Contract moulders with medium-sized injection presses lose output when mouldings are taken out by hand. They need a three-axis servo traverse take-out robot. It stands on the press's fixed platen, lifts the moulding from the open mould, turns it face down and sets it beside the press. They buy through press dealers, who also stock spares, so wearing parts must be catalogue items. It is a middle-priced machine.

It works three shifts indoors, among granule dust. If power or air fails, neither arm nor wrist may drop. The emergency stop needs two channels.

The maker has a general machine-builder's shop for machining, welding, sheet metal, painting and assembly. Outside suppliers offer castings, forgings, mouldings, extrusions, gears, heat treatment, plating and electronics.

| Item | Target or limit |
|---|---|
| Volume | 400 a year |
| Strokes | traverse 1,700, crosswise 700, vertical 900 mm; wrist 90° |
| Load | 5 kg with tool, centred 50 mm from the tool face |
| Tool centre, from platen top | 120 mm above to 650 mm below |
| Tool face, from platen's mould face | 250 to 800 mm |
| Mould held open | 2.5 s at most |
| Whole cycle | 12 s at most |
| Repeatability | 0.2 mm |
| Length × depth × height above platen | 3,100 × 1,750 × 1,650 mm |
| Mass | 300 kg at most |
| Platen | four M16, 300 × 110 mm, centred over the mould, 105 mm behind the mould face |
| Tools in use | 80 × 80 mm face, four M6 on 60 × 40, two 5 mm dowels 60 apart |
| Supplies | 220 V single-phase, 16 A; air 0.6 MPa |
| Press signals | EUROMAP 67 |

**Design reasoning**

**What moves, and what it does to the platen**

I start with masses, because everything hangs off four bolts. My estimates are 25 kg for the carriage with its drive and hood, 23 for the crosswise arm, 21 for the slide with two drives, 10 and 6 for the vertical arms and wrist, and 5 for the load. That is 90 kg on the traverse axis and 42 kg on the crosswise one.

The worst static case is the carriage at the far end of its stroke, about 1.57 m from the platen bolts' centre. With the beam's own overhang, and the cabinet as counterweight, the tipping moment about the foot's edge is some 1.7 kN m. The two far bolts are 335 mm from that edge, so they average 1,700 / 0.335 / 2 = 2.5 kN, and crosswise reach puts more on the rear one. An M16 of grade 10.9 has a proof load of about 130 kN and carries that easily. The pedestal has to be stiff rather than strong.

**Fitting 900 mm of drop under 1,650 mm**

A single vertical arm is simplest. Guide span, belt clamps and end pieces take about 475 mm, so a 900 mm stroke needs an arm 1,375 mm long. Its lower end must rest 385 mm above the platen to leave room for the wrist, which puts its head at 1,760 mm. That is too high, even before its cables.

I therefore use two stages of 450 mm. The arms are 925 and 932 mm long, and the cable chain arching over them tops out at about 1,480 mm. A belt loop on the upper arm has one run clamped to the slide and the other to the lower arm, so the lower arm moves twice as far without a second motor.

Crosswise, I could slide the whole arm through the carriage. Drawn back 700 mm, its tail would reach 810 mm behind the beam's centre, while the slide at full reach stands 1,135 mm in front. Together that is 1,945 mm against 1,750. So the arm is fixed and the slide runs along it.

**Pedestal and beam**

The beam is a 200 × 100 × 5 steel tube, 2,350 mm long. The pedestal carries it over 1,245 mm, on two 8 mm side plates that taper toward the nose. At the knee the moment is 1.93 kN m on 76 cm³, or 25 MPa, counting only those plates. The taper keeps the stress under 30 MPa all along.

Laser-cut plate and MAG welds suit 400 a year. Welding distorts, so the mating faces are machined afterwards. Pads under the tube and 8 mm seats on top give the cutter metal to remove and the screws more thread than a 5 mm wall. Two dowels set the beam; eight M12 screws hold it.

**Arms**

The three arms are aluminium extrusions from our own dies. The crosswise arm alone uses 1.33 m × 400 = 530 m a year. It is 120 × 60 with 12 mm front and back walls. With 412 N hanging 850 mm out, and I = 4.9 × 10⁶ mm⁴, it droops 0.25 mm. The 5 kg load accounts for only 0.03 mm of that, which matters more for repeatability.

All rails are size-20 profile guides against milled shoulders. At full reach the arm tips the carriage with about 0.5 kN m. Over the 130 mm between the traverse rails that is roughly 2 kN a block, and 4 kN in the hardest lift, well within a size-20 block's dynamic rating of some 17 kN.

A sand-cast A356 bracket ties the arm to the carriage plate. It gives a ribbed angle in one piece, with its two mating faces milled square.

**Drives**

A screw loses on the long axis: even 1 m/s with a 20 mm lead means 3,000 rpm over more than 2 m, where it whirls. Each axis instead has a clamped toothed belt, wrapped round a pulley by two idlers. The two horizontal motors ride along; the vertical one stays on the slide and draws the arm past it.

- **Traverse:** 2.39 N m × 5 × 0.95 on a 30.6 mm pitch radius gives 371 N, or 4.1 m/s² on 90 kg. Top speed is 1.9 m/s.
- **Crosswise:** 1.27 N m × 5 × 0.95 on 23.9 mm gives 252 N, or 6 m/s² on 42 kg. Top speed is 1.5 m/s.
- **Vertical:** 2.39 N m × 7 × 0.95 on 23.9 mm gives 665 N continuous, with the amplifier limited to 1.8 times that. The lower arm's doubled travel makes the weight (10 + 2 × 11) × 9.81 = 314 N. Lifting the tool at 18 m/s² takes (10 + 4 × 11) × 9 + 314 = 800 N, for under 0.2 s at a time. The belt has steel cord, and its idlers are 50 mm because they bend it backward.

Belt tension loads the reducer shafts with 1,200, 840 and 1,300 N. At the pulleys they bear about 1,550, 950 and 1,550 N, so the crosswise one has least in hand. The vertical motor's 3.2 N m brake holds 3.2 × 7 / 0.0239 = 940 N, three times the weight.

**The wrist sets the lift**

A 40 mm cylinder at 0.49 MPa pushes 616 N on a 30 mm crank. With the tool upright the lever is 23 mm, giving 14.2 N m. The load sits 92 mm from the pivot, so at 18 m/s² it asks 5 × 27.8 × 0.092 = 12.8 N m. That is where the lift limit comes from: above about 20 m/s² the tool leaves its stop. Pilot check valves on both ports hold the cylinder if air fails.

The cheeks and flip block are milled 6061, hard anodised. Dowels locate the cheeks on the tie between them, and the tool plate on the flip block. Sealed bearings carry the flip axis. The wrist's three pins are ground catalogue pins with clip grooves, since dealers couldn't order ones that we turned ourselves.

**Covers, cabinet and cables**

The covers are laser-cut sheet with rolled corners. Only the arm's tip cap is moulded, in ABS; at 400 a year its tool pays back slowly.

The cabinet hangs on the beam's short end. It shortens the wiring and balances the overhang, and the length still comes to about 2,780 mm. It holds three amplifiers on one DC bus, the controller, a safety relay and two contactors in series.

Valves and an input-output board ride on the carriage, so the traverse chain carries one 10 mm air hose instead of six tubes. Three chains serve the three axes. The traverse chain has a bend radius of 75 mm, over nine times the motor cable's diameter.

**Building and servicing it**

Pedestal and beam are welded, machined, coated and bolted together. Rails, carriage and traverse drive follow, then the crosswise arm. The slide is built on the bench with both its drives and screwed to its blocks. The upper arm is lowered in, then the lower arm with its finished wrist, then chains, cabinet, cables and covers. A jack screw tensions each clamped belt, and the clamp is then bolted down through slots. Before a vertical belt comes off, the arms must be lowered onto their buffers.

**Check against the brief**

- Strokes: met, 1,700, 700 and 900 mm, 90°.
- Load: to be tested at the wrist. It takes 12.8 of 14.2 N m with the lift limit set, and a tenth less air pressure would use up that margin, so the controller must lower the lift limit when the regulator's sensor reads low.
- Tool centre: met, 140 mm above to 760 below. Tool face: met, 220 to 920 mm.
- Mould open: about 2 s, from two 0.47 s vertical moves, two 0.26 s crosswise moves and 0.5 s to grip. Whole cycle: about 8.5 s. Both to be tested.
- Repeatability: to be tested.
- Size: met, about 2,780 × 1,575 × 1,480 mm, with the crosswise chain at full reach.
- Mass: about 280 kg estimated (85 moving without the load, 150 for pedestal, beam and traverse rails, 45 for cabinet, trays and the rest); to be weighed. The cures below must fit into the 20 kg left.
- Platen: met, four M16 on 300 × 110 mm, 105 mm behind the mould face. Tool plate: met, 80 × 80 mm, four M6 on 60 × 40, two 5 mm dowel holes 60 apart. EUROMAP 67: socket and relays provided; to be tested. Supplies: air met, 0.49 MPa after the regulator; current to be tested, since 1.9 kW is about 9.5 A with losses, but the amplifiers' rectifiers draw more; their current over the cycle must be worked out first.
- Two-channel stop: provided; to be tested.
- Power or air failure: brake and check valves hold; to be tested. A snapped vertical belt is not covered: the brake acts through it, so both arms fall to their buffers. Spring-applied rail clamps on the slide and the lower arm must grip when a switch finds either belt broken, when air is cut, and together with the motor's brake after power or the stop chain is cut; their air lines and mass have to be worked into the chains and the lift.
- Catalogue wearing parts: met for rails, blocks, belts, bearings, chains, buffers and the wrist's pins; missed for the plain idlers, which we turn ourselves. Catalogue belt rollers must replace them, which may shift the idlers' centres.
- Dust: to be tested. Rails and belts run exposed, with only the blocks' wipers. The rails' screw holes need caps, which aren't in the model yet.
- Three shifts: not shown. The life of blocks, belts, reducers and wrist has to be worked out from the cycle's loads.
- Volume: the processes suit 400 a year. Price: not costed.

One more trade-off: the horizontal buffers are meant for a slow overrun, and nothing yet shows that they bear the drive's push, 3 × 371 = 1,113 N on the traverse. At full speed the carriage carries 90 × 1.92² / 2 = 166 J, which I leave to the controlled stop and the amplifiers' dynamic brakes. Neither is sure if an amplifier fails, so shock absorbers must replace these buffers, sized for that energy, 42 × 1.5² / 2 = 47 J crosswise and the drives' push. The vertical buffers need the same sum, for (10 + 4 × 11) × 1.43² / 2 = 55 J, the arms' weight and the drive's push. The end stops must be worked out for the force, and the beam may grow.

**Arms that can fall, a carriage that can overrun**

The model that follows has none of these cures yet. All of them hold up its release: dealers stock spares from the first sale, and a machine sold with our turned idlers may not take the bought ones.

design.py (build123d, millimetres) builds the pieces and their assembly, and ends with product, the parts list, where each made piece names the folder of its shop programs. Its other words: bodies: what moves as one, the first standing still; joins: how the copies of a body hold; joints: a tree, each at 0 in the pose drawn; stops: copies that meet at the end of a range; loops: pins that close a linkage; couples: gears, screws, belts and cables; cables: drawn only; order: each copy with the way it comes from, and how far; show: about six seconds of the product at work; stands: false if it is held, hung or bolted down; mounted: what a wall, door or bench holds; edge: stands at a table's edge; part_of: the larger machine; yearly: how many are made in a year; spec: the ratings, loads, sizes and flows of such a product; drives: what moves each axis; tools: tool points with their payload. Part 1 of 5:

FILE: design.py
"""Three-axis servo traverse take-out robot for injection moulding machines.

Strokes: traverse 1700, crosswise 700, vertical 900 (a telescope of 2 x 450), wrist 90 degrees. Payload 5 kg.
Each piece is drawn about the datum of its link; small pieces that repeat are drawn about their own seat.
"""
from collections import defaultdict, namedtuple
from math import acos, asin, atan2, ceil, cos, degrees, dist, hypot, pi, radians, sin, tan

from build123d import *


def grid(us, vs):
    return [(u, v) for u in us for v in vs]


def pair(half, middle=0):
    return (middle - half, middle + half)


def row(first, pitch, count):
    return [first + k * pitch for k in range(count)]


# ---------------------------------------------------------------- standard parts
PITCH = {3: 0.5, 4: 0.7, 5: 0.8, 6: 1, 8: 1.25, 10: 1.5, 12: 1.75, 16: 2}
CLEARANCE = {3: 3.4, 4: 4.5, 5: 5.5, 6: 6.6, 8: 9, 10: 11, 12: 13.5, 16: 18}
COUNTERBORE = {5: 9.5, 6: 11, 8: 16, 10: 20}
CAP_HEAD = {3: (5.5, 2.5), 4: (7, 3), 5: (8.5, 4), 6: (10, 5), 8: (13, 6), 10: (16, 8), 12: (18, 10), 16: (24, 14)}  # across, key
BUTTON_HEAD = {4: (7.6, 2.5), 5: (9.5, 3), 10: (17.5, 6)}
FLANGED_HEAD = {5: (11.8, 3), 6: (13.6, 4), 8: (17.8, 5)}
THIN_NUT = {5: (8, 2.5), 6: (10, 3), 8: (13, 4), 12: (18, 6), 16: (24, 8), 20: (30, 10)}  # across flats, high
SUNK, SUNK_HEAD = 5.5, 11.2  # M5: depth of a counterbore, mouth of a countersink
LEAD_IN = 0.5
TIGHT, DOWEL_TIGHT = 0.02, 0.03  # interference of a bearing, bush or small dowel in aluminium (P7), and of a large dowel
SLIP = 0.02  # play of a standing axle in its bearings (g6), and of a dowel in the piece that it locates
PEG_D, PEG_L, PEG_OUT = 4, 16, 6  # the small dowel and how far it stands out
COVER_HOLE, CUSHION_T = 5.2, 1  # wide M4 holes and rubber washers take up the scatter of bent and welded covers
CLINCH_HOLE, STANDOFF_HOLE = 5.4, 7.1  # self-clinching M4 nut and standoff
# All screws are set with medium-strength threadlocker; the belt clamps' jack screws, the stop screws and the switches have lock nuts
Buffer = namedtuple("Buffer", "d high stud")  # cellular polyurethane; each has room to give half its height or more
BUMPER, LONG_BUMPER, HEAVY_BUMPER, BUMPER_STUD = Buffer(20, 15, 6), Buffer(20, 30, 6), Buffer(30, 40, 8), 10

# Size-20 profile guide, ISO 12090-1
RAIL_W, RAIL_H, RAIL_PITCH, RAIL_SINK = 20, 17.5, 60, 8.5
GUIDE_H, BLOCK_W, BLOCK_L = 30, 44, 77.5
BLOCK_ALONG, BLOCK_ACROSS = 18, 16  # half the hole pattern
SHOULDER_H, SHOULDER_W, RAIL_ROOM = 3, 4, 0.5  # each rail is pushed against a milled shoulder; a groove leaves room on its other side
BLOCK_PEG = (BLOCK_W + PEG_D) / 2  # from a block's middle to the dowel that its reference side lies against

Bearing = namedtuple("Bearing", "bore inner outside width")
IDLER_BEARING, WRIST_BEARING = Bearing(15, 19.2, 28, 7), Bearing(12, 15.8, 24, 6)  # 6902 and 6901
Clip = namedtuple("Clip", "groove outside thick")
CLIP = {8: Clip(6, 12, 0.7), 12: Clip(9, 18.5, 1.1)}  # DIN 6799, by shaft

# HTD belts, ISO 13050: cord is the pitch line's height over the land
Belt = namedtuple("Belt", "pitch width back tooth tooth_w cord")
BELT_8M, BELT_5M, LOOP_BELT = Belt(8, 30, 2.2, 3.4, 5.15, 0.69), Belt(5, 25, 1.5, 2.1, 3.05, 0.57), Belt(5, 15, 1.5, 2.1, 3.05, 0.57)
Groove = namedtuple("Groove", "root deep flare tip")  # a pulley's groove: radius of its root, depth, angle of its flanks, radius of the tips
GROOVE = {8: Groove(2.75, 3.6, 10, 0.9), 5: Groove(1.65, 2.25, 8, 0.5)}
Clamp = namedtuple("Clamp", "belt length width jaw block jack")
CLAMP_8M, CLAMP_5M = Clamp(BELT_8M, 64, 48, 12, 14, 8), Clamp(BELT_5M, 50, 43, 7.5, 12, 6)
JACK_GAP = 12  # take-up left on a jack screw
# A jack screw only sets the tension: the jaw is then bolted down through slots in its foot
Foot = namedtuple("Foot", "screw spots")
TRAVERSE_FOOT, CROSSWISE_FOOT, VERTICAL_FOOT = Foot(6, grid([10], pair(32))), Foot(5, grid([10], pair(28))), Foot(5, [(10, 60.5), (60, 60.5), (60, 20.5)])
EAR_L, FOOT_TRAVEL, FOOT_USED = 26, 10, 2
BELT_OFF = 2  # from a drive mount's face to its belt
LOOP_TEETH, LOOP_BELT_TEETH = 40, 379  # of a loop idler and of its belt
LOOP_PITCH_R = LOOP_TEETH * LOOP_BELT.pitch / (2 * pi)
LOOP_LAND = round(LOOP_PITCH_R - LOOP_BELT.cord, 2)
LOOP_BACK = LOOP_LAND + LOOP_BELT.back
Idler = namedtuple("Idler", "d flange belt screw start inner outer")  # from the mount's face: belt's edge, first bearing, end of the second
IDLER_8M, IDLER_5M, LOOP_IDLER = Idler(80, 86, BELT_8M, 10, BELT_OFF, 2.5, 25), Idler(36, 40, BELT_5M, 8, BELT_OFF, 2.5, 22), Idler(2 * LOOP_LAND, 67, LOOP_BELT, 10, 7.5, 5, 20)
VERTICAL_IDLER = IDLER_5M._replace(d=50, flange=54)  # the smallest wheel that a 5M belt with high-flex steel cord may be bent backward round
END_PLAY = 0.2  # of an idler's inner rings between collar and screw head
# The reducers are sized by the belts' pull. Strands set to 600 N (traverse), 420 N (crosswise) and 650 N (vertical), over half the peak force, load the shafts
# with 1200, 840 and 1300 N. Sizes 90 and 70 bear 1900 and 1050 N for their rated life at the middle of the shaft, about 1550 and 950 N where the pulleys sit
Gear = namedtuple("Gear", "size outside pilot circle screw shaft reach key barrel length motor_pilot motor_circle motor_shaft")  # size: the motor's flange
GEAR_90, GEAR_70 = Gear(80, 90, 68, 80, 6, 22, 46, 6, 60, 100, 70, 90, 19), Gear(60, 70, 52, 62, 5, 16, 36, 5, 45, 75, 50, 70, 14)
EFFICIENCY = 0.95
Motor = namedtuple("Motor", "watts torque body brake cap")
MOTOR_FLANGE, COLLAR_SEAT = 8, 4
# Idlers stand +-spread along the belt, the pulley at rise over its back; overload is the amplifier's torque limit, set to what the belt bears
Drive = namedtuple("Drive", "motor rpm overload gear ratio teeth idler spread rise mount")
TRAVERSE = Drive(Motor(750, 2.39, 92, 0, 30), 3000, 3, GEAR_90, 5, 24, IDLER_8M, 50, 100, 16)
CROSSWISE = Drive(Motor(400, 1.27, 88, 0, 36), 3000, 3, GEAR_70, 5, 30, IDLER_5M, 30, 98, 8)
VERTICAL = Drive(Motor(750, 2.39, 92, 38, 30), 4000, 1.8, GEAR_90, 7, 30, VERTICAL_IDLER, 32, 81, 16)  # its brake holds 940 N against 320 of weight and payload

# Cable chains: gap lies between the two runs, lead from the fixed end's pivot back to the moving end's
Chain = namedtuple("Chain", "name width gap links lead")
LINK_PITCH, LINK_H, LINK_WALL, CHAIN_FLOOR, CHAIN_SCREWS = 50, 35, 8, 18.5, grid(pair(9, 25), [0])
LINK_PLAY = 3  # degrees beyond straight and beyond the bend as laid
END_BAR, INSERT_SQUEEZE, LANE_GRIP = 5, 0.5, 0.4  # a chain end's floor and crossbar each press its rubber insert so far; the lanes are so much under the cables
TRAVERSE_CHAIN, CROSSWISE_CHAIN, VERTICAL_CHAIN = Chain("Traverse", 66, 160, 26, 840), Chain("Crosswise", 66, 190, 17, 450), Chain("Vertical", 42, 146, 15, -520)

# ---------------------------------------------------------------- strokes
TRAVERSE_STROKE, CROSSWISE_STROKE, STAGE_STROKE, FLIP = 1700, 700, 450, 90
TRAVERSE_START = -60  # the tool then stands 34 beyond the middle of the mould
TRAVERSE_END = TRAVERSE_START + TRAVERSE_STROKE

# ---------------------------------------------------------------- pedestal: datum in the middle of the platen face
FOOT_W, FOOT_L, FOOT_T = 210, 370, 14
PLATEN_BOLTS = grid(pair(55), pair(150))  # M16, into the press's fixed platen
PEDESTAL_W, PEDESTAL_H, PEDESTAL_T, PEDESTAL_TOP_T = 200, 297, 8, 13
LEG, KNEE_Z, NOSE_Y, NOSE_Z = 180, 120, -1065, 196
WEB_Y, RIB_Y, RIB_Z = -10, -945, 205
BEAM_BOLTS, BEAM_DOWEL_YS, BEAM_BOLT_X = (100, -100, -560, -1020), (60, -880), 65
DRIVER_WAY = 22  # in the foot, under the bolts that stand over it
DOWEL_HOLES = (10.05, 10.3)  # in the beam: the first locates it, the second only clocks it
FOOT_TOOLING, TOP_TOOLING = grid(pair(25), pair(100)), grid(pair(55), (10, -240, -660, -930))  # hold the plates for facing
RESERVOIR_AT, RESERVOIR_SCREWS = (-400, 205), grid(pair(165), [0])
AIR_X, AIR_RISER_Y = 47, -700
REGULATOR_AT, REGULATOR_SCREWS = (70, 190), grid(pair(14), [42])
DUMP_VALVE_AT = (-110, RESERVOIR_AT[1])

# ---------------------------------------------------------------- beam: datum on its top, over the pedestal's
BEAM_W, BEAM_H, BEAM_WALL, BEAM_R, BEAM_Y = 200, 100, 5, 10, (-2000, 350)
PAD_W, PAD_T = 70, 13
BEAM_TOP = PEDESTAL_H + PAD_T + BEAM_H
SEAT_W, SEAT_T, SEAT_L = 30, 8, 2309
TRAVERSE_GAUGE, TRAVERSE_RAIL, TRAVERSE_RAIL_Y = 65, 2250, -807.5  # half the gauge; length; middle
POST, POST_H, POST_FOOT = 25, 47, 16
POST_YS = pair((SEAT_L - POST) / 2, TRAVERSE_RAIL_Y)  # the bumpers meet them at -67 and at 1798.5
TRAVERSE_SPAN = SEAT_L - 2 * POST
TRAVERSE_BELT, TRAVERSE_BELT_Y = round((TRAVERSE_SPAN - JACK_GAP) / BELT_8M.pitch) * BELT_8M.pitch, POST_YS[1] - POST / 2  # length; fixed end
FLANGE_T, FLANGE_SCREWS = 10, grid(pair(117), pair(35, -BEAM_H / 2))
DOG_L, DOG_W, DOG_H, DOG_SCREWS = 50, 15, 20, pair(11)
SENSOR_LANE, SENSOR_GAP, SENSOR_L = 32, 2.5, 60
HOME_DOG_Y = 180  # home under -38, overtravel under -63
LONG_DOG_Y, LONG_DOG_L, LONG_DOG_SCREWS = -1648, 190, pair(75)  # overtravel from 1645 to beyond the stop
STRIP_W, STRIP_T, STRIP_L, STRIP_Y, STRIP_SCREWS = 15, 5, 1100, -1280, row(-510, 340, 4)  # safe zone
HOSE_WAY = (22, 50)
TRAY_T, TRAY_W, TRAY_LIP, TRAY_LANE = 2, 82, 28, 41
TRAVERSE_TRAY_L, TRAVERSE_TRAY_YS, TRAVERSE_TRAY_SCREWS = 1107, (-1880, -772), grid(row(43.5, 340, 4), [-75])  # in two lengths

# ---------------------------------------------------------------- cabinet: datum at the foot of the wall that meets the beam
CABINET_W, CABINET_D, CABINET_H, CABINET_T, CABINET_Z = 436, 385, 305, 2, 135  # the carriage passes over its lid
DOOR_SCREWS, LID_SCREWS = grid([22.5], (30, CABINET_H / 2, CABINET_H - 30)), grid(pair(170), [CABINET_H - 11])
HINGE_Y, HINGE_ZS, HINGE, HINGE_T, HINGE_SCREWS = 360, pair(78, CABINET_H / 2), 40, 6, grid([13], pair(12))
STOP_BUTTON_AT = (85, 215)
SPACER_H = 10
DOUBLER_T, DOUBLER_Z = 6, (175, 285)
SHELL_EARTH, DOOR_EARTH, LID_EARTH = (112, 235), (300, 215), (-170, 120)  # M5 studs
GEAR_PLATE_T, GEAR_PLATE_Z, GEAR_PLATE_SCREWS = 4, CABINET_T + SPACER_H, grid(pair(195), (30, 355))
Device = namedtuple("Device", "w l h places")
DEVICES = {  # switchgear on the gear plate
    "Servo amplifier": Device(50, 160, 170, grid((140, 75, 10), [155])),
    "Motion controller": Device(45, 150, 120, [(-55, 120)]),
    "Power supply": Device(40, 125, 110, [(-55, 292)]),
    "Braking resistor": Device(30, 165, 60, [(187, 170)]),
    "Mains filter": Device(45, 70, 40, [(-165, 300)]),
    "Circuit breaker": Device(36, 80, 72, [(-110, 312)]),
    "Contactor": Device(45, 60, 85, grid((0, 55), [311])),
    "Safety relay": Device(45, 90, 115, [(110, 311)]),
    "Earth terminal block": Device(36, 56, 40, [(162, 311)]),
}
LUG_T = 3
BOARD_T = 1.6
RELAY_BOARD, RELAY_BOARD_AT = (100, 190), (-138, 125)
RELAY_PLUGS = {"Press": (-35, -35), "Pendant": (-42, 22), "Stop button": (-42, 45), "Safety relay": (-42, 68),
               "Controller": (42, -35), "Brake": (42, 18), "Interlock": (42, 45), "24 V": (42, 72)}
FAN_AT, FAN_SCREW = (190, 150), 35.75  # 80 mm fan
SOCKET_SPOTS, MAIN_SWITCH_AT = {"Mains gland": (-110, 120), "Pendant socket": (-40, 230)}, (50, 235)
PRESS_SOCKET_AT, PRESS_SOCKET_WAY, PRESS_SOCKET_SCREWS = (-140, 230), (74, 44), grid(pair(46), pair(21))  # housing size 32 A, for EUROMAP 67
INLET_AT, INLET_SLOTS, INLET_SCREWS, GRILLE_T = (90, 115), grid(pair(40), row(-55, 10, 12)), grid(pair(81), pair(62)), 6
ENTRY = (58, 26)  # cable entry

# ---------------------------------------------------------------- carriage: datum under its plate
CARRIAGE_Z = BEAM_TOP + SEAT_T + GUIDE_H
HOOD_X, HOOD_Y, HOOD_Z, HOOD_R, COVER_T = (-115, 265), (-100, 300), (4, 297), 70, 1.5
DECK_X, DECK_Y, DECK_T = (HOOD_X[0] + COVER_T, HOOD_X[1] - COVER_T), (HOOD_Y[0] + COVER_T, HOOD_Y[1] - COVER_T - CUSHION_T), 20
HOOD_SCREWS = grid((-95, 65, 225), [11])
VENT_XS, VENT_ZS, VENT_W = row(-48, 120, 3), row(42, 10, 13), 4
TRAVERSE_BLOCK_YS = (-50, 198)
TRAVERSE_BLOCKS, TRAVERSE_PEGS = grid(pair(TRAVERSE_GAUGE), TRAVERSE_BLOCK_YS), grid([-TRAVERSE_GAUGE - BLOCK_PEG], TRAVERSE_BLOCK_YS)
TRAVERSE_DRIVE_Y, MOUNT_FOOT = 45, 25
TRAVERSE_MOUNT_X = BELT_8M.width / 2 + BELT_OFF
TRAVERSE_MOUNT_SCREWS = grid([TRAVERSE_MOUNT_X + TRAVERSE.mount / 2], pair(83, TRAVERSE_DRIVE_Y))
TRAVERSE_BELT_Z = BEAM_TOP + CLAMP_8M.jaw + BELT_8M.back - CARRIAGE_Z  # the belt's back
TRAVERSE_SENSORS = {(-SENSOR_LANE, 117): DOG_H, (-SENSOR_LANE, 92): DOG_H, (SENSOR_LANE, -62): STRIP_T}  # home, overtravel, safe zone
POST_BAY_W, POST_BAY_Y, HOME_BUMPER_Z = 56, 225, 8  # the end stop runs in under the root bracket
CHAIN_X, CHAIN_END_Y, CHAIN_NOTCH = BEAM_W / 2 + TRAY_LANE, -90, 37
SHOE_T, SHOE_SCREWS = 3, grid(pair(46, CHAIN_X), (-82, -48))
BEACON_AT = (-45, 10)
IO_BOARD, IO_BOARD_AT = (80, 150), (-68, 5)
IO_PLUGS = {"Beacon": (-33, -57.5), "Valves": (-33, -30), "Traverse overtravel": (33, -57.5), "Interlock": (33, -42), "24 V and bus": (33, 17),
            "Safe zone": (33, 30), "Traverse home": (33, 43), "Slide and wrist": (33, 57.5)}
MANIFOLD_AT, MANIFOLD_SCREWS, VALVE_YS = (225, 175), grid(pair(20), pair(74)), row(-40, 20, 5)
VALVE_PORTS = pair(8)  # a pulse on either coil puts one under pressure; a detent keeps the spool there without power
ROOT_W, ROOT_D, ROOT_H, ROOT_BASE, ROOT_WALL, ROOT_RIB, DRAFT = 200, 78, 108, 16, 14, 11, 1.5
ROOT_XS = (-68, -42, 42, 68)
ROOT_FOOT_SCREWS, ROOT_ARM_SCREWS, SPOT_FACE = grid(ROOT_XS, [40]), grid(ROOT_XS, (36, 86)), 2

# ---------------------------------------------------------------- crosswise arm: datum at half the height of its rail face, over the beam's middle
ARM_Y, ARM_Z, ARM_H, ARM_D, ARM_WALL, ARM_WEB, ARM_X = 150, 520, 120, 60, 12, 6, (-1220, 110)
CROSSWISE_GAUGE, CROSSWISE_RAIL, CROSSWISE_RAIL_X = 45, 1050, -640
RAIL_STOP, RAIL_STOP_X, RAIL_STOP_SCREWS = (35, RAIL_W, 48), -1188, pair(9)  # the slide's bumper meets the upper one at 707.5
END_T, END_SCREWS = 10, grid((6, 54), pair(30))
ANCHOR_X, ANCHOR_L, ANCHOR_H, ANCHOR_SCREWS = -38, 16, 24, grid([8], pair(15))
CROSSWISE_BELT = ANCHOR_X - ARM_X[0] - JACK_GAP
CROSSWISE_DOG_XS = (-172, -933)  # home up to 15; overtravel under -8 and from 703
CROSSWISE_TRAY_X, CROSSWISE_TRAY_SCREWS = (-1215, -122), grid(row(-1180, 255, 5), [30])
LOOM_X, LOOM_Z, LOOM_BRACKET_T, LOOM_CLAMP_H = -101, ARM_Z + 82, 4, 30  # over the root bracket
LOOM_BRACKET_SCREWS, LOOM_CLAMP_SCREWS = grid([LOOM_X], (6, 54)), pair(31)
CAP_L, CAP_Y, CAP_Z, CAP_WALL = 64, (-27, 63), (-63, 76), 2.7
CAP_SCREWS = grid([-END_T / 2], pair(43))

# ---------------------------------------------------------------- slide: datum on its plate's face, behind the vertical arm
SLIDE_X, SLIDE_T, SLIDE_LEFT, SLIDE_RIGHT, SLIDE_TOP, SLIDE_BOTTOM = -265, VERTICAL.mount, -168, 95, 176, -130
CROSSWISE_BLOCKS = [(-136, CROSSWISE_GAUGE), (55, CROSSWISE_GAUGE), (-78, -CROSSWISE_GAUGE), (55, -CROSSWISE_GAUGE)]
VERTICAL_BLOCK_ZS = (-85, 110)
CROSSWISE_PEGS, VERTICAL_PEGS = grid((-136, 50), [CROSSWISE_GAUGE + BLOCK_PEG]), grid([BLOCK_PEG], VERTICAL_BLOCK_ZS)
CROSSWISE_DRIVE_X, VERTICAL_DRIVE_Z = -73, 130
BELT_STAND = CLAMP_5M.jaw + BELT_5M.back  # from an arm's face to its belt's back
JACK_STAND = BELT_STAND + CLAMP_5M.block / 2
CROSSWISE_BELT_Y = SLIDE_T + GUIDE_H - BELT_STAND
MOUNT_Z = BELT_5M.width / 2 + BELT_OFF
BAR, BAR_L, BAR_SINK, BAR_Z = 20, 62, 7, MOUNT_Z + CROSSWISE.mount
BAR_BACK_SCREWS, BAR_DOWN_SCREWS = grid(pair(12, CROSSWISE_DRIVE_X), [BAR_Z + BAR / 2]), grid(pair(23, CROSSWISE_DRIVE_X), [-BAR / 2])
COVER_Y, COVER_RIGHT, COVER_TOP, STAY_T = -104, -37, 180, 6
COVER_SIDE = [(SLIDE_LEFT - COVER_T, COVER_TOP, 3), (SLIDE_LEFT - COVER_T, 27, 3), (-110, -30, 150), (-101, SLIDE_BOTTOM)]
COVER_FACE_SCREWS, COVER_RIM_SCREWS = grid([-63], (100, -90)), grid([SLIDE_T / 2], (75, 130))
STAY_SCREWS = grid(pair(10, CROSSWISE_DRIVE_X), [MOUNT_Z + CROSSWISE.mount / 2])
LOOP_ANCHOR_X, LOOP_ANCHOR_Z, LOOP_ANCHOR_T, LOOP_ANCHOR_JAW, LOOP_ANCHOR_CRANK = -46, -28, 10, -49, -10
LOOP_CLAMP_L, LOOP_CLAMP_W, LOOP_CLAMP_SCREWS, BACKING_T = 40, 27, grid(pair(10), pair(10)), 7.5
LOOP_ANCHOR_SCREWS = grid([LOOP_ANCHOR_X], pair(11, LOOP_ANCHOR_Z + LOOP_ANCHOR_CRANK))
ARM_UP_AT, ARM_UP_SLOT, ARM_UP_T, ARM_UP_SCREWS = (-101, -147), 3, 3, grid((-62, -44), [-43])  # the switch drops out when the tool is 12 down
BUFFER_AT, BUFFER_Z, BUFFER_T, BUFFER_SCREWS = (50, -63), 146, 42, grid((64, 82), pair(12))
INNER_BUMPER, OUTER_BUMPER = (SLIDE_T / 2, CARRIAGE_Z + DECK_T / 2 - ARM_Z), (6, CROSSWISE_GAUGE)  # the inner one meets the carriage plate at -27
CROSSWISE_SENSORS, VERTICAL_SENSORS = grid((60, 83), [77]), grid([41], (134, 159))  # overtravel, home; home, overtravel
MAST_T, MAST_X, MAST_TOP, SHELF_SCREWS = 4, (-115, 25), 522, grid((-75, -30, 15), [SLIDE_T / 2])
SHELF_TOP = SLIDE_TOP + MAST_T
CHAIN_END_X, MAST_CHAIN_Z = -80, 350
EJECTORS, EJECTOR, EJECTOR_SCREWS = grid((-94, -68), [341]), (21, 124), (25, 55)
JUNCTION_AT, JUNCTION_SCREWS = (-78, 275), grid(pair(22), [0])

# ---------------------------------------------------------------- vertical arms: datum in the middle of each one's lower end
ARMS_Z, ARMS_W = 385, 60
UPPER_D, UPPER_L, UPPER_WALL, UPPER_SIDE = 50, 925, 10, 5
LOWER_D, LOWER_L, LOWER_BACK, LOWER_WALL, LOWER_LANDS = 40, 932, 5, 3, (21.7, 21)
UPPER_Y = -GUIDE_H - UPPER_D / 2  # from the slide's datum
LOOP_Y = UPPER_Y - UPPER_D / 2 - GUIDE_H / 2
LOWER_Y = LOOP_Y - GUIDE_H / 2 - LOWER_D / 2
MAST_Y = LOWER_Y + VERTICAL_CHAIN.gap + CHAIN_FLOOR
VERTICAL_RAIL, REAR_RAIL_Z, FRONT_RAIL_Z = 760, 390, 464
LOOP_IDLER_ZS = row(46, (LOOP_BELT_TEETH - LOOP_TEETH) * LOOP_BELT.pitch / 2, 2)
TAKE_UP, TAKE_UP_JACK = 4, [(0, 8)]  # the upper loop idler slides so far either way
UPPER_END_SCREWS, LOWER_END_SCREWS = grid(pair(22), pair(20)), grid(pair(25.5), pair(15))
VERTICAL_BELT_Y = -BELT_OFF - BELT_5M.width / 2 - UPPER_Y
VERTICAL_JACK = (-ARMS_W / 2 - JACK_STAND, VERTICAL_BELT_Y)
VERTICAL_BELT = round((UPPER_L - JACK_GAP) / BELT_5M.pitch) * BELT_5M.pitch
VERTICAL_DOGS = grid([20], (266, 775))  # overtravel under -3 and from 456
# The catch block meets its bumper at -5; the drop stop and the loop jaw meet theirs 10 beyond the stroke of each stage
CATCH_Z, DROP_STOP_Z, STOP_H, STOP_T, STOP_SCREWS = 210, 832, 60, 35, grid(pair(20), row(-20, 20, 3))
CATCH_LAND, CATCH_BUMPER = 12, (22, -42)
LOWER_BLOCK_ZS, PLUG_D = (607, 787), 9.5
LOWER_PEGS = grid([BLOCK_PEG], [z + 15 for z in LOWER_BLOCK_ZS])
LOOP_JAW_Z, LOOP_JAW_T, LOOP_JAW_HEAD, LOOP_JAW_SCREWS = 770, 10, 34, grid(pair(12), (-22, 11, 22))
HOSE_BAR_Z, HOSE_BAR_SCREWS, HOSE_BAR_T = 375, grid([0], (-30, 0, 30)), 5
CROWN_T = 4

# ---------------------------------------------------------------- wrist: datum on the flip axis
WRIST_X, WRIST_DROP = -18, 245  # from the lower arm's datum
WRIST_PLATE_T, WRIST_FLANGE, WRIST_PILOT, PILOT_PLAY = 17, 5, 3, 0.15
CHEEK_IN, CHEEK_OUT, CHEEK_EDGE, CHEEK_BACK = 24, 34, 21, 54
CHEEK_TOP = WRIST_DROP - WRIST_FLANGE
CHEEK_MID = (CHEEK_IN + CHEEK_OUT) / 2
CHEEK_SCREWS = grid(pair(11, -WRIST_X), [CHEEK_TOP - 6])
STOP_SCREW_AT, STOP_SCREW_HEAD, STOP_PAD = 32, 3.5, 4
TIE_T, TIE_Z, TIE_SCREWS, TIE_PEGS = 8, (45, CHEEK_TOP - 0.5), grid([-17], (60, 215)), grid([-17], (75, 200))
FLAG_T, FLAG_SCREWS, TOOL_SOCKET_AT = 3, grid(pair(8), [230]), (0, 140)
TOOL_FACE, TOOL_T, TOOL_SIZE, TOOL_HOLES, TOOL_SCREWS = 42, 10, 80, grid(pair(30), pair(20)), grid(pair(12), pair(11))
TOOL_PEGS, TOOL_PIN, TOOL_PINS = grid(pair(18), [0]), 5, grid(pair(30), [0])
HUB_D, SHIM_T, BUSH_D = 15.5, 1, 10  # hubs and shims touch only the bearings' inner rings
CRANK, CRANK_ANGLE, EAR_T, CLEVIS_W = 30, -45, 10, 20
CRANK_PIN = (CRANK * cos(radians(CRANK_ANGLE)), CRANK * sin(radians(CRANK_ANGLE)))
CYLINDER_PIN, CYLINDER_BORE, CYLINDER_CAP, ROD_D, CYLINDER_PORTS, AIR_MPA = (40, 185), 40, 46, 14, (-29, -112), 0.49
REED_ZS, PILOT_PORTS = (-48, -96), (6, 16)
CYLINDER_L = dist(CRANK_PIN, CYLINDER_PIN)
AIR_BLOCK_Z, AIR_BLOCK_T, AIR_BLOCK_SCREWS, AIR_WAYS, FITTING_L = (90, 114), 16, grid([-13], (96, 108)), row(0, 12, 4), 20


# ================================================================ features
CUT = Mode.SUBTRACT
WAY = {"X": Vector(1, 0, 0), "Y": Vector(0, 1, 0), "Z": Vector(0, 0, 1)}
ACROSS = {"X": Plane.YZ, "Y": Plane.XZ, "Z": Plane.XY}
BELOW = (Align.CENTER, Align.CENTER, Align.MAX)
CENTRE = [(0, 0)]


def on(side, level, spots):
    """Seats on the face that looks toward side ("+X" ... "-Z"); each one's z points out of the work."""
    way = WAY[side[1]]
    return [Location(Plane(ACROSS[side[1]].from_local_coords(spot) + way * level, ACROSS[side[1]].x_dir, way * int(side[0] + "1"))) for spot in spots]


def moved(spots, by):
    return [(u + by[0], v + by[1]) for u, v in spots]


def polar(radius, angle, centre=(0, 0)):
    return (centre[0] + radius * cos(angle), centre[1] + radius * sin(angle))


def bolt_circle(across, centre=(0, 0)):
    return [polar(across / 2, radians(angle), centre) for angle in row(45, 90, 4)]


def outline(corners):
    """A sketch through corners (u, v) or (u, v, radius)."""
    with BuildSketch() as sketch:
        Polygon(*[corner[:2] for corner in corners], align=None)
        for u, v, radius in (corner for corner in corners if len(corner) == 3 and corner[2]):
            fillet(sketch.vertices().sort_by_distance((u, v, 0))[0], radius)
    return sketch.sketch


def rectangle(us, vs, radius=0):
    return outline([(us[0], vs[0], radius), (us[1], vs[0], radius), (us[1], vs[1], radius), (us[0], vs[1], radius)])


def symmetric(half, middle=0):
    """A sketch from the corners of its right half."""
    return outline([(middle + c[0], *c[1:]) for c in half] + [(middle - c[0], *c[1:]) for c in reversed(half)])


def hexagon(flats):
    return outline([polar(flats / 2 / cos(pi / 6), k * pi / 3) for k in range(6)])


def folded(line, thick):
    """The section of a bent sheet that lies left of line; a corner's third number is its radius on the line."""
    points = [Vector(*corner[:2]) for corner in line]
    lefts = [Vector(0, 0, 1).cross(b - a).normalized() for a, b in zip(points, points[1:])]
    near, far = [], []
    for corner, point, before, after in zip(line, points, lefts[:1] + lefts, lefts + lefts[-1:]):
        inner = point + (before + after) * (thick / (1 + before.dot(after)))
        turn = before.cross(after).Z
        radius = corner[2] if len(corner) == 3 else 2 * thick if turn > 0 else thick
        bent = abs(turn) > 1e-6
        near.append((point.X, point.Y, radius * bent))
        far.append((inner.X, inner.Y, (radius - thick if turn > 0 else radius + thick) * bent))
    return outline(near + far[::-1])


def prism(axis, sketch, span, mode=Mode.ADD):
    """Extrudes a sketch along an axis, from one level to another."""
    extrude(sketch.moved(Location(WAY[axis] * min(span)) * Location(ACROSS[axis])), max(span) - min(span), dir=WAY[axis], mode=mode)


def block(xs, ys, zs, mode=Mode.ADD):
    with Locations((min(xs), min(ys), min(zs))):
        Box(abs(xs[1] - xs[0]), abs(ys[1] - ys[0]), abs(zs[1] - zs[0]), align=Align.MIN, mode=mode)


def boss(axis, across, span, spots=CENTRE, mode=Mode.ADD):
    with Locations(*on("+" + axis, max(span), spots)):
        Cylinder(across / 2, max(span) - min(span), align=BELOW, mode=mode)


def turned(profile, mode=Mode.ADD):
    """Revolves corners (diameter, z) about the z axis."""
    revolve(outline([(c[0] / 2, *c[1:]) for c in profile]).moved(Location(Plane.XZ)), Axis.Z, mode=mode)


def holes(seats, across, depth):
    with Locations(*seats):
        Cylinder(across / 2, depth, align=BELOW, mode=CUT)


def countersink(seats, across, mouth):
    with Locations(*seats):
        Cone(across / 2, mouth / 2, (mouth - across) / 2, align=BELOW, mode=CUT)


def bored(seats, across, depth):
    """A fitting bore with its lead-in."""
    holes(seats, across, depth)
    countersink(seats, across, across + 2 * LEAD_IN)


def clear(seats, size, depth, sunk=0):
    """Clearance holes, counterbored if sunk."""
    holes(seats, CLEARANCE[size], depth)
    if sunk:
        holes(seats, COUNTERBORE[size], sunk)


def tapped(seats, size, depth):
    """Blind threads, with the tap drill three pitches deeper."""
    holes(seats, size, depth)
    holes(seats, size - PITCH[size], depth + 3 * PITCH[size])


def peg_holes(seats, depth):
    """Reamed for small dowels to be pressed in."""
    holes(seats, PEG_D - TIGHT, depth)


def blind_peg_holes(seats):
    peg_holes(seats, PEG_L - PEG_OUT + 1)


def slots(axis, spots, length, width, span, angle=0):
    with BuildSketch(mode=Mode.PRIVATE) as sketch:
        with Locations(*spots):
            SlotOverall(length, width, rotation=angle)
    prism(axis, sketch.sketch, span, CUT)


def rail_screws(length, middle=0):
    count = (length - 30) // RAIL_PITCH + 1
    return row(middle - (count - 1) * RAIL_PITCH / 2, RAIL_PITCH, count)


def block_screws(centres, along):
    """The screws of guide blocks that run along the first (0) or second (1) coordinate."""
    du, dv = (BLOCK_ACROSS, BLOCK_ALONG) if along else (BLOCK_ALONG, BLOCK_ACROSS)
    return [spot for u, v in centres for spot in grid(pair(du, u), pair(dv, v))]


def clamp_screws(clamp):
    return grid((10, clamp.length - 10), pair(clamp.width / 2 - 4.5))


def foot_screws(foot, end, way):
    """Where a jaw's foot is bolted, as (along, across), for a belt that ends at end and leaves toward way."""
    return [(end + way * along, way * across) for along, across in foot.spots]


def board_screws(size, at=(0, 0)):
    return grid(pair(size[0] / 2 - 5, at[0]), (*pair(size[1] / 2 - 5, at[1]), at[1]))


def device_screws(device):
    return grid([0], pair(device.l / 2 + 5))


def chain_screws(pivot, way):
    """Where a chain end's two screws lie, from its pivot."""
    return [pivot + way * along for along, _ in CHAIN_SCREWS]


def reducer_seat(drive, axis, pulley_face, reducer_face, centre):
    """Pilot, shaft hole and four sunk screws for a planetary reducer: counterbored, or countersunk in the thin crosswise mount."""
    front, back = ("-", "+") if pulley_face < reducer_face else ("+", "-")
    gear = drive.gear
    seats = on(front + axis, pulley_face, bolt_circle(gear.circle, centre))
    holes(on(back + axis, reducer_face, [centre]), gear.shaft + 12, drive.mount)
    bored(on(back + axis, reducer_face, [centre]), gear.pilot, 4)
    clear(seats, gear.screw, drive.mount)
    if drive is CROSSWISE:
        countersink(seats, CLEARANCE[gear.screw], SUNK_HEAD)
    else:
        holes(seats, COUNTERBORE[gear.screw], gear.screw)


# ================================================================ pedestal and beam
PEDESTAL_INSIDE = PEDESTAL_W / 2 - PEDESTAL_T
PEDESTAL_CEILING = PEDESTAL_H - PEDESTAL_TOP_T
TRAVERSE_CHAIN_Y = CHAIN_END_Y - TRAVERSE_CHAIN.lead
TRAVERSE_TRAY_Z = CARRIAGE_Z + DECK_T - 2 * CHAIN_FLOOR - TRAVERSE_CHAIN.gap - BEAM_TOP  # top of its floor


def make_foot_plate():
    with BuildPart() as foot:
        prism("Z", rectangle(pair(FOOT_W / 2), pair(FOOT_L / 2), 5), (0, FOOT_T))
        clear(on("+Z", FOOT_T, PLATEN_BOLTS), 16, FOOT_T)
        clear(on("+Z", FOOT_T, FOOT_TOOLING), 5, FOOT_T)
        holes(on("+Z", FOOT_T, grid(pair(BEAM_BOLT_X), BEAM_BOLTS[:2])), DRIVER_WAY, FOOT_T)
    return foot.part


def make_pedestal_front():
    top = PEDESTAL_H - 8  # leaves a corner for the fillet weld
    with BuildPart() as side:
        prism("X", outline([(LEG, FOOT_T), (LEG, top), (NOSE_Y, top), (NOSE_Y, NOSE_Z, 30), (-LEG, KNEE_Z, 25), (-LEG, FOOT_T)]), pair(PEDESTAL_T / 2))
    return side.part


def make_pedestal_rear():
    with BuildPart() as side:
        add(make_pedestal_front())
        holes(on("+X", PEDESTAL_T / 2, moved(RESERVOIR_SCREWS, RESERVOIR_AT) + moved(REGULATOR_SCREWS, REGULATOR_AT) + moved(REGULATOR_SCREWS, DUMP_VALVE_AT)), 5, PEDESTAL_T)
    return side.part


def make_pedestal_web(bottom=FOOT_T):
    with BuildPart() as web:
        prism("Y", rectangle(pair(PEDESTAL_INSIDE), (bottom, PEDESTAL_CEILING)), pair(PEDESTAL_T / 2))
    return web.part


def make_pedestal_rib():
    return make_pedestal_web(RIB_Z)


def make_pedestal_top():
    with BuildPart() as top:
        block(pair(PEDESTAL_INSIDE), (NOSE_Y, LEG), (-PEDESTAL_TOP_T, 0))
        slots("Z", grid([0], (-250, -700)), 380, 60, (-PEDESTAL_TOP_T, 0), 90)
        clear(on("+Z", 0, grid(pair(BEAM_BOLT_X), BEAM_BOLTS)), 12, PEDESTAL_TOP_T)
        clear(on("+Z", 0, TOP_TOOLING), 5, PEDESTAL_TOP_T)
        holes(on("+Z", 0, grid([BEAM_BOLT_X], BEAM_DOWEL_YS)), 10 - DOWEL_TIGHT, PEDESTAL_TOP_T)
    return top.part


def make_beam():
    with BuildPart() as beam:
        prism("Y", rectangle(pair(BEAM_W / 2), (-BEAM_H, 0), BEAM_R), BEAM_Y)
        prism("Y", rectangle(pair(BEAM_W / 2 - BEAM_WALL), (BEAM_WALL - BEAM_H, -BEAM_WALL), BEAM_R - BEAM_WALL), BEAM_Y, CUT)
        holes(on("+Z", 0, grid([-SENSOR_LANE], [HOME_DOG_Y + d for d in DOG_SCREWS] + [LONG_DOG_Y + d for d in LONG_DOG_SCREWS])), 5, BEAM_WALL)
        for end, way in ((TRAVERSE_BELT_Y, -1), (TRAVERSE_BELT_Y - TRAVERSE_BELT, 1)):
            holes(on("+Z", 0, [(x, y) for y, x in foot_screws(TRAVERSE_FOOT, end, way)]), TRAVERSE_FOOT.screw, BEAM_WALL)
        holes(on("+Z", 0, grid(pair(TRAVERSE_GAUGE), rail_screws(TRAVERSE_RAIL, TRAVERSE_RAIL_Y))), 5, BEAM_WALL)  # tapped in one with the rail seats
        holes(on("+Z", 0, grid(pair(TRAVERSE_GAUGE), POST_YS)), 8, BEAM_WALL)
        holes(on("+Z", 0, [(SENSOR_LANE, STRIP_Y + d) for d in STRIP_SCREWS]), 5, BEAM_WALL)
        holes(on("+X", BEAM_W / 2, [spot for y in TRAVERSE_TRAY_YS for spot in moved(TRAVERSE_TRAY_SCREWS, (y, 0))]), 5, BEAM_WALL)
    return beam.part


def make_beam_pad():
    with BuildPart() as pad:
        block(pair(PAD_W / 2), (NOSE_Y, LEG), pair(PAD_T / 2))
        holes(on("+Z", PAD_T / 2, grid([0], BEAM_BOLTS)), 12, PAD_T)
        for y, across in zip(BEAM_DOWEL_YS, DOWEL_HOLES):
            holes(on("+Z", PAD_T / 2, [(0, y)]), across, PAD_T)
    return pad.part


def make_rail_seat():
    with BuildPart() as seat:
        block(pair(SEAT_W / 2), pair(SEAT_L / 2), (0, SEAT_T))
        block((RAIL_W / 2, SEAT_W / 2), pair(SEAT_L / 2), (SEAT_T, SEAT_T + SHOULDER_H))
        holes(on("+Z", SEAT_T, grid([0], rail_screws(TRAVERSE_RAIL))), 5, SEAT_T)
        holes(on("+Z", SEAT_T, grid([0], [y - TRAVERSE_RAIL_Y for y in POST_YS])), 8, SEAT_T)
    return seat.part


def make_beam_flange():
    with BuildPart() as flange:
        prism("Y", rectangle(pair(132), (-BEAM_H - 5, 5), 8), (0, FLANGE_T))
        holes(on("+Y", FLANGE_T, FLANGE_SCREWS), 8, FLANGE_T)
    return flange.part


POST_JACK_Z = CLAMP_8M.jaw + BELT_8M.back + CLAMP_8M.block / 2 - SEAT_T


def make_end_stop():
    """Bridges the rail seats: it stops the carriage and anchors the belt."""
    reach = TRAVERSE_GAUGE + RAIL_W / 2 - RAIL_ROOM
    with BuildPart() as stop:
        prism("Y", symmetric([(reach, 0), (reach, POST_FOOT), (POST / 2, POST_FOOT, 7), (POST / 2, POST_H, 2)]), pair(POST / 2))
        clear(on("+Y", POST / 2, [(0, POST_JACK_Z)]), 8, POST)
        clear(on("+Z", POST_FOOT, grid(pair(TRAVERSE_GAUGE), [0])), 8, POST_FOOT)
    return stop.part


def make_zone_strip():
    with BuildPart() as strip:
        block(pair(STRIP_W / 2), pair(STRIP_L / 2), (0, STRIP_T))
        seats = on("+Z", STRIP_T, grid([0], STRIP_SCREWS))
        clear(seats, 5, STRIP_T)
        countersink(seats, CLEARANCE[5], SUNK_HEAD)
    return strip.part


def make_sensor_dog(length=DOG_L, screws=DOG_SCREWS):
    with BuildPart() as dog:
        block(pair(length / 2), pair(DOG_W / 2), (0, DOG_H))
        clear(on("+Z", DOG_H, grid(screws, [0])), 5, DOG_H, SUNK)  # the switches pass over the heads
    return dog.part


def make_long_dog():
    return make_sensor_dog(LONG_DOG_L, LONG_DOG_SCREWS)


def tray_section(web):
    """A channel: its floor's top at 0, its web against the member that carries it."""
    return folded([(0, web), (0, -TRAY_T), (TRAY_W, -TRAY_T), (TRAY_W, TRAY_LIP)], TRAY_T)


def make_traverse_tray():
    with BuildPart() as tray:
        prism("Y", tray_section(76), (0, TRAVERSE_TRAY_L))
        clear(on("+X", TRAY_T, moved(TRAVERSE_TRAY_SCREWS, (0, -TRAVERSE_TRAY_Z))), 5, TRAY_T)
        clear(on("+Z", 0, grid([TRAY_LANE], chain_screws(TRAVERSE_CHAIN_Y - TRAVERSE_TRAY_YS[0], 1))), 5, TRAY_T)
        prism("Z", rectangle(pair(HOSE_WAY[0] / 2, AIR_X), pair(HOSE_WAY[1] / 2, AIR_RISER_Y - 10 - TRAVERSE_TRAY_YS[1]), 4), (-TRAY_T, 0), CUT)
    return tray.part


# ================================================================ cabinet
ENTRY_AT = (CHAIN_X, BEAM_TOP + TRAVERSE_TRAY_Z + CHAIN_FLOOR - CABINET_Z)
CABINET_FLANGE_SCREWS = moved(FLANGE_SCREWS, (0, BEAM_TOP - CABINET_Z))
REAR_NUTS = moved(PRESS_SOCKET_SCREWS, PRESS_SOCKET_AT) + moved(INLET_SCREWS, INLET_AT)
DOOR_HINGE_SCREWS, FRAME_HINGE_SCREWS = ([(HINGE_Y + side * y, middle + z) for middle in HINGE_ZS for y, z in HINGE_SCREWS] for side in (-1, 1))


def make_cabinet_shell():
    with BuildPart() as shell:
        prism("X", folded([(0, CABINET_H), (0, 0), (CABINET_D, 0), (CABINET_D, CABINET_H)], CABINET_T), pair(CABINET_W / 2 - CABINET_T))
        clear(on("-Y", 0, CABINET_FLANGE_SCREWS), 8, CABINET_T)
        prism("Y", rectangle(pair(ENTRY[0] / 2, ENTRY_AT[0]), pair(ENTRY[1] / 2, ENTRY_AT[1]), 4), (0, CABINET_T), CUT)
        holes(on("-Y", 0, LID_SCREWS) + on("+Y", CABINET_D, LID_SCREWS), CLINCH_HOLE, CABINET_T)
        holes(on("-Z", 0, GEAR_PLATE_SCREWS), STANDOFF_HOLE, CABINET_T)
        holes(on("+Y", CABINET_D, [SHELL_EARTH]), 5, CABINET_T)
        holes(on("+Y", CABINET_D, SOCKET_SPOTS.values()), 20.5, CABINET_T)
        holes(on("+Y", CABINET_D, [MAIN_SWITCH_AT]), 22.5, CABINET_T)
        prism("Y", rectangle(*[pair(size / 2, at) for size, at in zip(PRESS_SOCKET_WAY, PRESS_SOCKET_AT)], 3), (CABINET_D - CABINET_T, CABINET_D), CUT)
        holes(on("+Y", CABINET_D, REAR_NUTS), CLINCH_HOLE, CABINET_T)
        slots("Y", moved(INLET_SLOTS, INLET_AT), 60, VENT_W, (CABINET_D - CABINET_T, CABINET_D))
    return shell.part


def cabinet_wall():
    top = CABINET_H + CABINET_T  # closes against the lid
    prism("X", outline([(0, 0, 2 * CABINET_T), (CABINET_D, 0, 2 * CABINET_T), (CABINET_D, top, 3), (0, top, 3)]), (0, CABINET_T))


def make_cabinet_frame():
    with BuildPart() as frame:
        cabinet_wall()
        prism("X", rectangle((35, HINGE_Y - 7), (35, CABINET_H - 35), 8), (0, CABINET_T), CUT)
        holes(on("-X", 0, DOOR_SCREWS + FRAME_HINGE_SCREWS), CLINCH_HOLE, CABINET_T)
    return frame.part


def make_cabinet_back():
    with BuildPart() as back:
        cabinet_wall()
        slots("X", moved(grid([0], row(-28, 7, 9)), FAN_AT), 58, VENT_W, (0, CABINET_T))
        clear(on("-X", 0, moved(grid(pair(FAN_SCREW), pair(FAN_SCREW)), FAN_AT)), 4, CABINET_T)
    return back.part


def make_cabinet_door():
    with BuildPart() as door:
        prism("X", rectangle((12, HINGE_Y), (18, CABINET_H - 18), 5), (0, CABINET_T))
        holes(on("-X", 0, DOOR_SCREWS), COVER_HOLE, CABINET_T)
        holes(on("-X", 0, DOOR_HINGE_SCREWS), CLINCH_HOLE, CABINET_T)
        holes(on("-X", 0, [DOOR_EARTH]), 5, CABINET_T)
        holes(on("-X", 0, [STOP_BUTTON_AT]), 22.5, CABINET_T)  # IEC 60947-5-1, size 22
    return door.part


def make_cabinet_lid():
    top, hem, front, rear = CABINET_H + 2 * CABINET_T, CABINET_H - 19, -CABINET_T, CABINET_D + CUSHION_T + CABINET_T
    with BuildPart() as lid:
        prism("X", folded([(rear, hem), (rear, top), (front, top), (front, hem)], CABINET_T), pair(CABINET_W / 2))
        holes(on("-Y", front, LID_SCREWS) + on("+Y", rear, LID_SCREWS), COVER_HOLE, CABINET_T)
        holes(on("+Z", top, [LID_EARTH]), 5, CABINET_T)
    return lid.part


def make_cabinet_doubler():
    """Leads the cabinet's weight from its side walls to the beam's flange."""
    with BuildPart() as doubler:
        prism("Y", rectangle(pair(CABINET_W / 2 - CABINET_T), DOUBLER_Z, 3), (0, DOUBLER_T))
        clear(on("-Y", 0, CABINET_FLANGE_SCREWS), 8, DOUBLER_T)
    return doubler.part


def make_gear_plate():
    with BuildPart() as plate:
        prism("Z", rectangle(pair(205), (18, CABINET_D - 12), 5), (0, GEAR_PLATE_T))
        holes(on("-Z", 0, GEAR_PLATE_SCREWS), COVER_HOLE, GEAR_PLATE_T)
        holes(on("-Z", 0, [spot for device in DEVICES.values() for at in device.places for spot in moved(device_screws(device), at)]), 4, GEAR_PLATE_T)
        holes(on("-Z", 0, board_screws(RELAY_BOARD, RELAY_BOARD_AT)), 3, GEAR_PLATE_T)
    return plate.part


def circuit_board(size):
    with BuildPart() as board:
        block(pair(size[0] / 2), pair(size[1] / 2), (0, BOARD_T))
        holes(on("-Z", 0, board_screws(size)), 3.2, BOARD_T)
    return board.part


def make_relay_board():
    return circuit_board(RELAY_BOARD)


def make_io_board():
    return circuit_board(IO_BOARD)


# ================================================================ belt drives
def pitch_radius(drive):
    return drive.teeth * drive.idler.belt.pitch / (2 * pi)


def tip_radius(drive):
    return round(pitch_radius(drive) - drive.idler.belt.cord, 2)


def keyway_top(gear):
    return gear.shaft / 2 + gear.key / 2 - 0.2  # DIN 6885


def idler_profile(kind):
    """Outside and bore, each from the mount's side outward."""
    low, high = kind.start - 1.5, kind.start + kind.belt.width + 1.5
    seat, neck, first, second = IDLER_BEARING.outside - TIGHT, 25, kind.inner + IDLER_BEARING.width, kind.outer - IDLER_BEARING.width
    outside = [(kind.flange, low), (kind.flange, low + 1), (kind.d, low + 1), (kind.d, high - 1), (kind.flange, high - 1), (kind.flange, high)]
    bore = [(seat + 2 * LEAD_IN, low), (seat, low + LEAD_IN), (seat, first), (neck, first), (neck, second), (seat, second), (seat, high - LEAD_IN), (seat + 2 * LEAD_IN, high)]
    return outside, bore


def axle_profile(kind):
    seat, collar, bore = IDLER_BEARING.bore - SLIP, kind.inner - END_PLAY, kind.screw + 0.2
    return [(19, 0), (19, collar), (seat, collar), (seat, kind.outer - LEAD_IN), (seat - 2 * LEAD_IN, kind.outer)], [(bore, 0), (bore, kind.outer)]


def sleeve(outside, bore):
    with BuildPart() as piece:
        turned(outside + bore[::-1])
    return piece.part


def make_traverse_idler():
    return sleeve(*idler_profile(IDLER_8M))


def make_slide_idler():
    return sleeve(*idler_profile(IDLER_5M))


def make_vertical_idler():
    return sleeve(*idler_profile(VERTICAL_IDLER))


def make_traverse_axle():
    return sleeve(*axle_profile(IDLER_8M))


def make_slide_axle():
    return sleeve(*axle_profile(IDLER_5M))


def make_loop_axle():
    return sleeve(*axle_profile(LOOP_IDLER))


def groove_width(belt):
    return 0.68 * belt.pitch


def belt_jaw(clamp, plan, foot=None):
    """The toothed half of a belt clamp; the belt leaves it toward +x."""
    belt = clamp.belt
    with BuildPart() as jaw:
        prism("Z", plan, (0, clamp.jaw))
        for x in row(belt.pitch, belt.pitch, clamp.length // belt.pitch - 1):
            prism("Z", rectangle(pair(groove_width(belt) / 2, x), pair(belt.width / 2 + 1), 1.6), (clamp.jaw - belt.tooth - 0.1, clamp.jaw), CUT)
        holes(on("+Z", clamp.jaw, clamp_screws(clamp)), 5, clamp.jaw)
        if foot:
            slots("Z", foot_slots(foot), CLEARANCE[foot.screw] + FOOT_TRAVEL, CLEARANCE[foot.screw], (0, clamp.jaw))
    return jaw.part


def foot_slots(foot):
    return moved(foot.spots, (FOOT_TRAVEL / 2 - FOOT_USED, 0))


def eared_jaw(clamp, foot):
    side, ear = clamp.width / 2, foot.spots[1][1] + foot.screw + 1
    half = [(clamp.length, side, 2), (EAR_L, side, 5.5), (EAR_L, ear, 2), (0, ear, 2)]
    return belt_jaw(clamp, outline(half + [(x, -y, radius) for x, y, radius in reversed(half)]), foot)


def jack_seat(clamp):
    return on("-X", 0, [(0, clamp.block / 2)])


def belt_block(clamp):
    """The plain half of a belt clamp, which the jack screw draws."""
    with BuildPart() as cap:
        prism("Z", rectangle((0, clamp.length), pair(clamp.width / 2), 2), (0, clamp.block))
        clear(on("+Z", clamp.block, clamp_screws(clamp)), 5, clamp.block)
        tapped(jack_seat(clamp), clamp.jack, 26)
    return cap.part


def make_traverse_belt_jaw():
    return eared_jaw(CLAMP_8M, TRAVERSE_FOOT)


def make_traverse_belt_block():
    return belt_block(CLAMP_8M)


def make_arm_belt_jaw():
    """For a belt's fixed end, where the block is screwed tight against its abutment."""
    return belt_jaw(CLAMP_5M, rectangle((0, CLAMP_5M.length), pair(CLAMP_5M.width / 2), 2))


def make_crosswise_tension_jaw():
    return eared_jaw(CLAMP_5M, CROSSWISE_FOOT)


def make_vertical_tension_jaw():
    """Its foot lies to one side, on the upper arm's flank."""
    length, side, near, far = CLAMP_5M.length, CLAMP_5M.width / 2, *pair(UPPER_D / 2 + 1, VERTICAL_BELT_Y)
    plan = outline([(0, -side, 2), (length, -side, 2), (length, near, 5.5), (length + EAR_L, near, 2), (length + EAR_L, far, 2), (0, far, 2)])
    return belt_jaw(CLAMP_5M, plan, VERTICAL_FOOT)

def make_arm_belt_block():
    return belt_block(CLAMP_5M)


# ================================================================ carriage
ARM_SEAT = ARM_Z - ARM_H / 2 - CARRIAGE_Z
SEAT_SCREWS = [(x, y) for x, y in block_screws(TRAVERSE_BLOCKS, 1) if ARM_Y < y < ARM_Y + ARM_D]  # under the arm
DECK_SCREWS = [at for at in block_screws(TRAVERSE_BLOCKS, 1) if at not in SEAT_SCREWS]
FAR_BUMPER_SEAT, HOME_BUMPER_SEAT = on("-Y", DECK_Y[0], [(0, DECK_T / 2)]), on("+Y", POST_BAY_Y, [(0, HOME_BUMPER_Z)])


def make_carriage_plate():
    with BuildPart() as deck:
        prism("Z", rectangle((DECK_X[0] + 0.5, DECK_X[1] - 0.5), DECK_Y, 4), (0, DECK_T))
        prism("Z", rectangle((-20, 18), pair(99, TRAVERSE_DRIVE_Y), 9), (0, DECK_T), CUT)  # for the idlers
        prism("Z", rectangle((-20, 36), pair(74, TRAVERSE_DRIVE_Y), 9), (0, DECK_T), CUT)
        prism("Z", rectangle(pair(CHAIN_NOTCH, CHAIN_X), (DECK_Y[0] - 20, 135), 12), (0, DECK_T), CUT)  # for the chain and its cables
        prism("Z", rectangle(pair(POST_BAY_W / 2), (POST_BAY_Y, DECK_Y[1] + 20), 9), (0, DECK_T), CUT)
        block(DECK_X, (ARM_Y - SHOULDER_H - 0.3, ARM_Y + ARM_D), (ARM_SEAT, DECK_T), CUT)  # squares the arm
        clear(on("+Z", DECK_T, DECK_SCREWS) + on("+Z", ARM_SEAT, SEAT_SCREWS), 5, DECK_T, SUNK)
        peg_holes(on("-Z", 0, TRAVERSE_PEGS), DECK_T)
        holes(on("+Z", DECK_T, TRAVERSE_MOUNT_SCREWS), 8, DECK_T)
        holes(on("+Z", DECK_T, moved(ROOT_FOOT_SCREWS, (0, ARM_Y + ARM_D))), 10, DECK_T)
        holes(on("+Z", DECK_T, TRAVERSE_SENSORS), 12, DECK_T)
        tapped(on("+Z", DECK_T, SHOE_SCREWS + moved(MANIFOLD_SCREWS, MANIFOLD_AT)), 5, 11)
        tapped(on("+Z", DECK_T, board_screws(IO_BOARD, IO_BOARD_AT)), 3, 8)
        tapped(on("-Y", DECK_Y[0], HOOD_SCREWS) + on("+Y", DECK_Y[1], HOOD_SCREWS), 4, 10)
        tapped(FAR_BUMPER_SEAT, HEAVY_BUMPER.stud, 12)
        tapped(HOME_BUMPER_SEAT, LONG_BUMPER.stud, 12)
    return deck.part


def make_traverse_mount():
    idler_z, pulley_z, foot = TRAVERSE_BELT_Z + IDLER_8M.d / 2, TRAVERSE_BELT_Z + TRAVERSE.rise, DECK_T + MOUNT_FOOT
    face, back = TRAVERSE_MOUNT_X, TRAVERSE_MOUNT_X + TRAVERSE.mount
    with BuildPart() as mount:
        prism("X", symmetric([(63, idler_z - 13, 8), (63, DECK_T, 7), (93, DECK_T), (93, foot), (66, foot, 12), (46, pulley_z + 47, 12)], TRAVERSE_DRIVE_Y), (face, back))
        reducer_seat(TRAVERSE, "X", face, back, (TRAVERSE_DRIVE_Y, pulley_z))
        holes(on("-X", face, grid(pair(TRAVERSE.spread, TRAVERSE_DRIVE_Y), [idler_z])), IDLER_8M.screw, TRAVERSE.mount)
        clear(on("+Z", foot, TRAVERSE_MOUNT_SCREWS), 8, MOUNT_FOOT)
    return mount.part


def make_chain_shoe():
    with BuildPart() as shoe:
        prism("Z", rectangle(pair(55, CHAIN_X), (CHAIN_END_Y, CHAIN_END_Y + LINK_PITCH), 4), (0, SHOE_T))
        clear(on("-Z", 0, SHOE_SCREWS + grid([CHAIN_X], chain_screws(CHAIN_END_Y, 1))), 5, SHOE_T)
    return shoe.part


def root_casting(stock=0):
    """A ribbed angle, drafted from its sole; stock lies on the sole and on the face that meets the arm."""
    lean = tan(radians(DRAFT))
    with BuildPart() as casting:
        face = [(-stock - (ROOT_H + stock) * lean, -stock), (-stock, ROOT_H)] if stock else [(0, 0), (0, ROOT_H)]
        prism("X", outline([*face, (ROOT_WALL + 6, ROOT_H, 5), (ROOT_D - 24 * lean, 24, 5), (ROOT_D + stock * lean, -stock)]), pair(ROOT_W))
        prism("Y", symmetric([(ROOT_W / 2 + stock * lean, -stock), (ROOT_W / 2 - ROOT_H * lean, ROOT_H)]), pair(ROOT_W), Mode.INTERSECT)
        for side in (-1, 1):
            xs = sorted((side * (ROOT_RIB / 2 + 2), side * (ROOT_W / 2 - ROOT_RIB - 4)))
            with BuildPart(mode=Mode.PRIVATE) as bay:
                extrude(rectangle(xs, (ROOT_WALL + 3, ROOT_W), 6).moved(Location((0, 0, ROOT_BASE + SPOT_FACE))), ROOT_H, taper=-DRAFT)
                fillet(bay.faces().sort_by(Axis.Z)[0].edges(), 4)
            add(bay.part, mode=CUT)
    return casting.part


def make_root_bracket():
    with BuildPart() as bracket:
        add(root_casting())
        clear(on("+Z", ROOT_BASE + SPOT_FACE, ROOT_FOOT_SCREWS), 10, ROOT_BASE + SPOT_FACE, SPOT_FACE)
        clear(on("+Y", ROOT_WALL + 4, ROOT_ARM_SCREWS), 8, ROOT_WALL + 4, 4)
    return bracket.part


def hood_line():
    return [(HOOD_Y[1], HOOD_Z[0]), (HOOD_Y[1], HOOD_Z[1], HOOD_R), (HOOD_Y[0], HOOD_Z[1], HOOD_R), (HOOD_Y[0], HOOD_Z[0])]
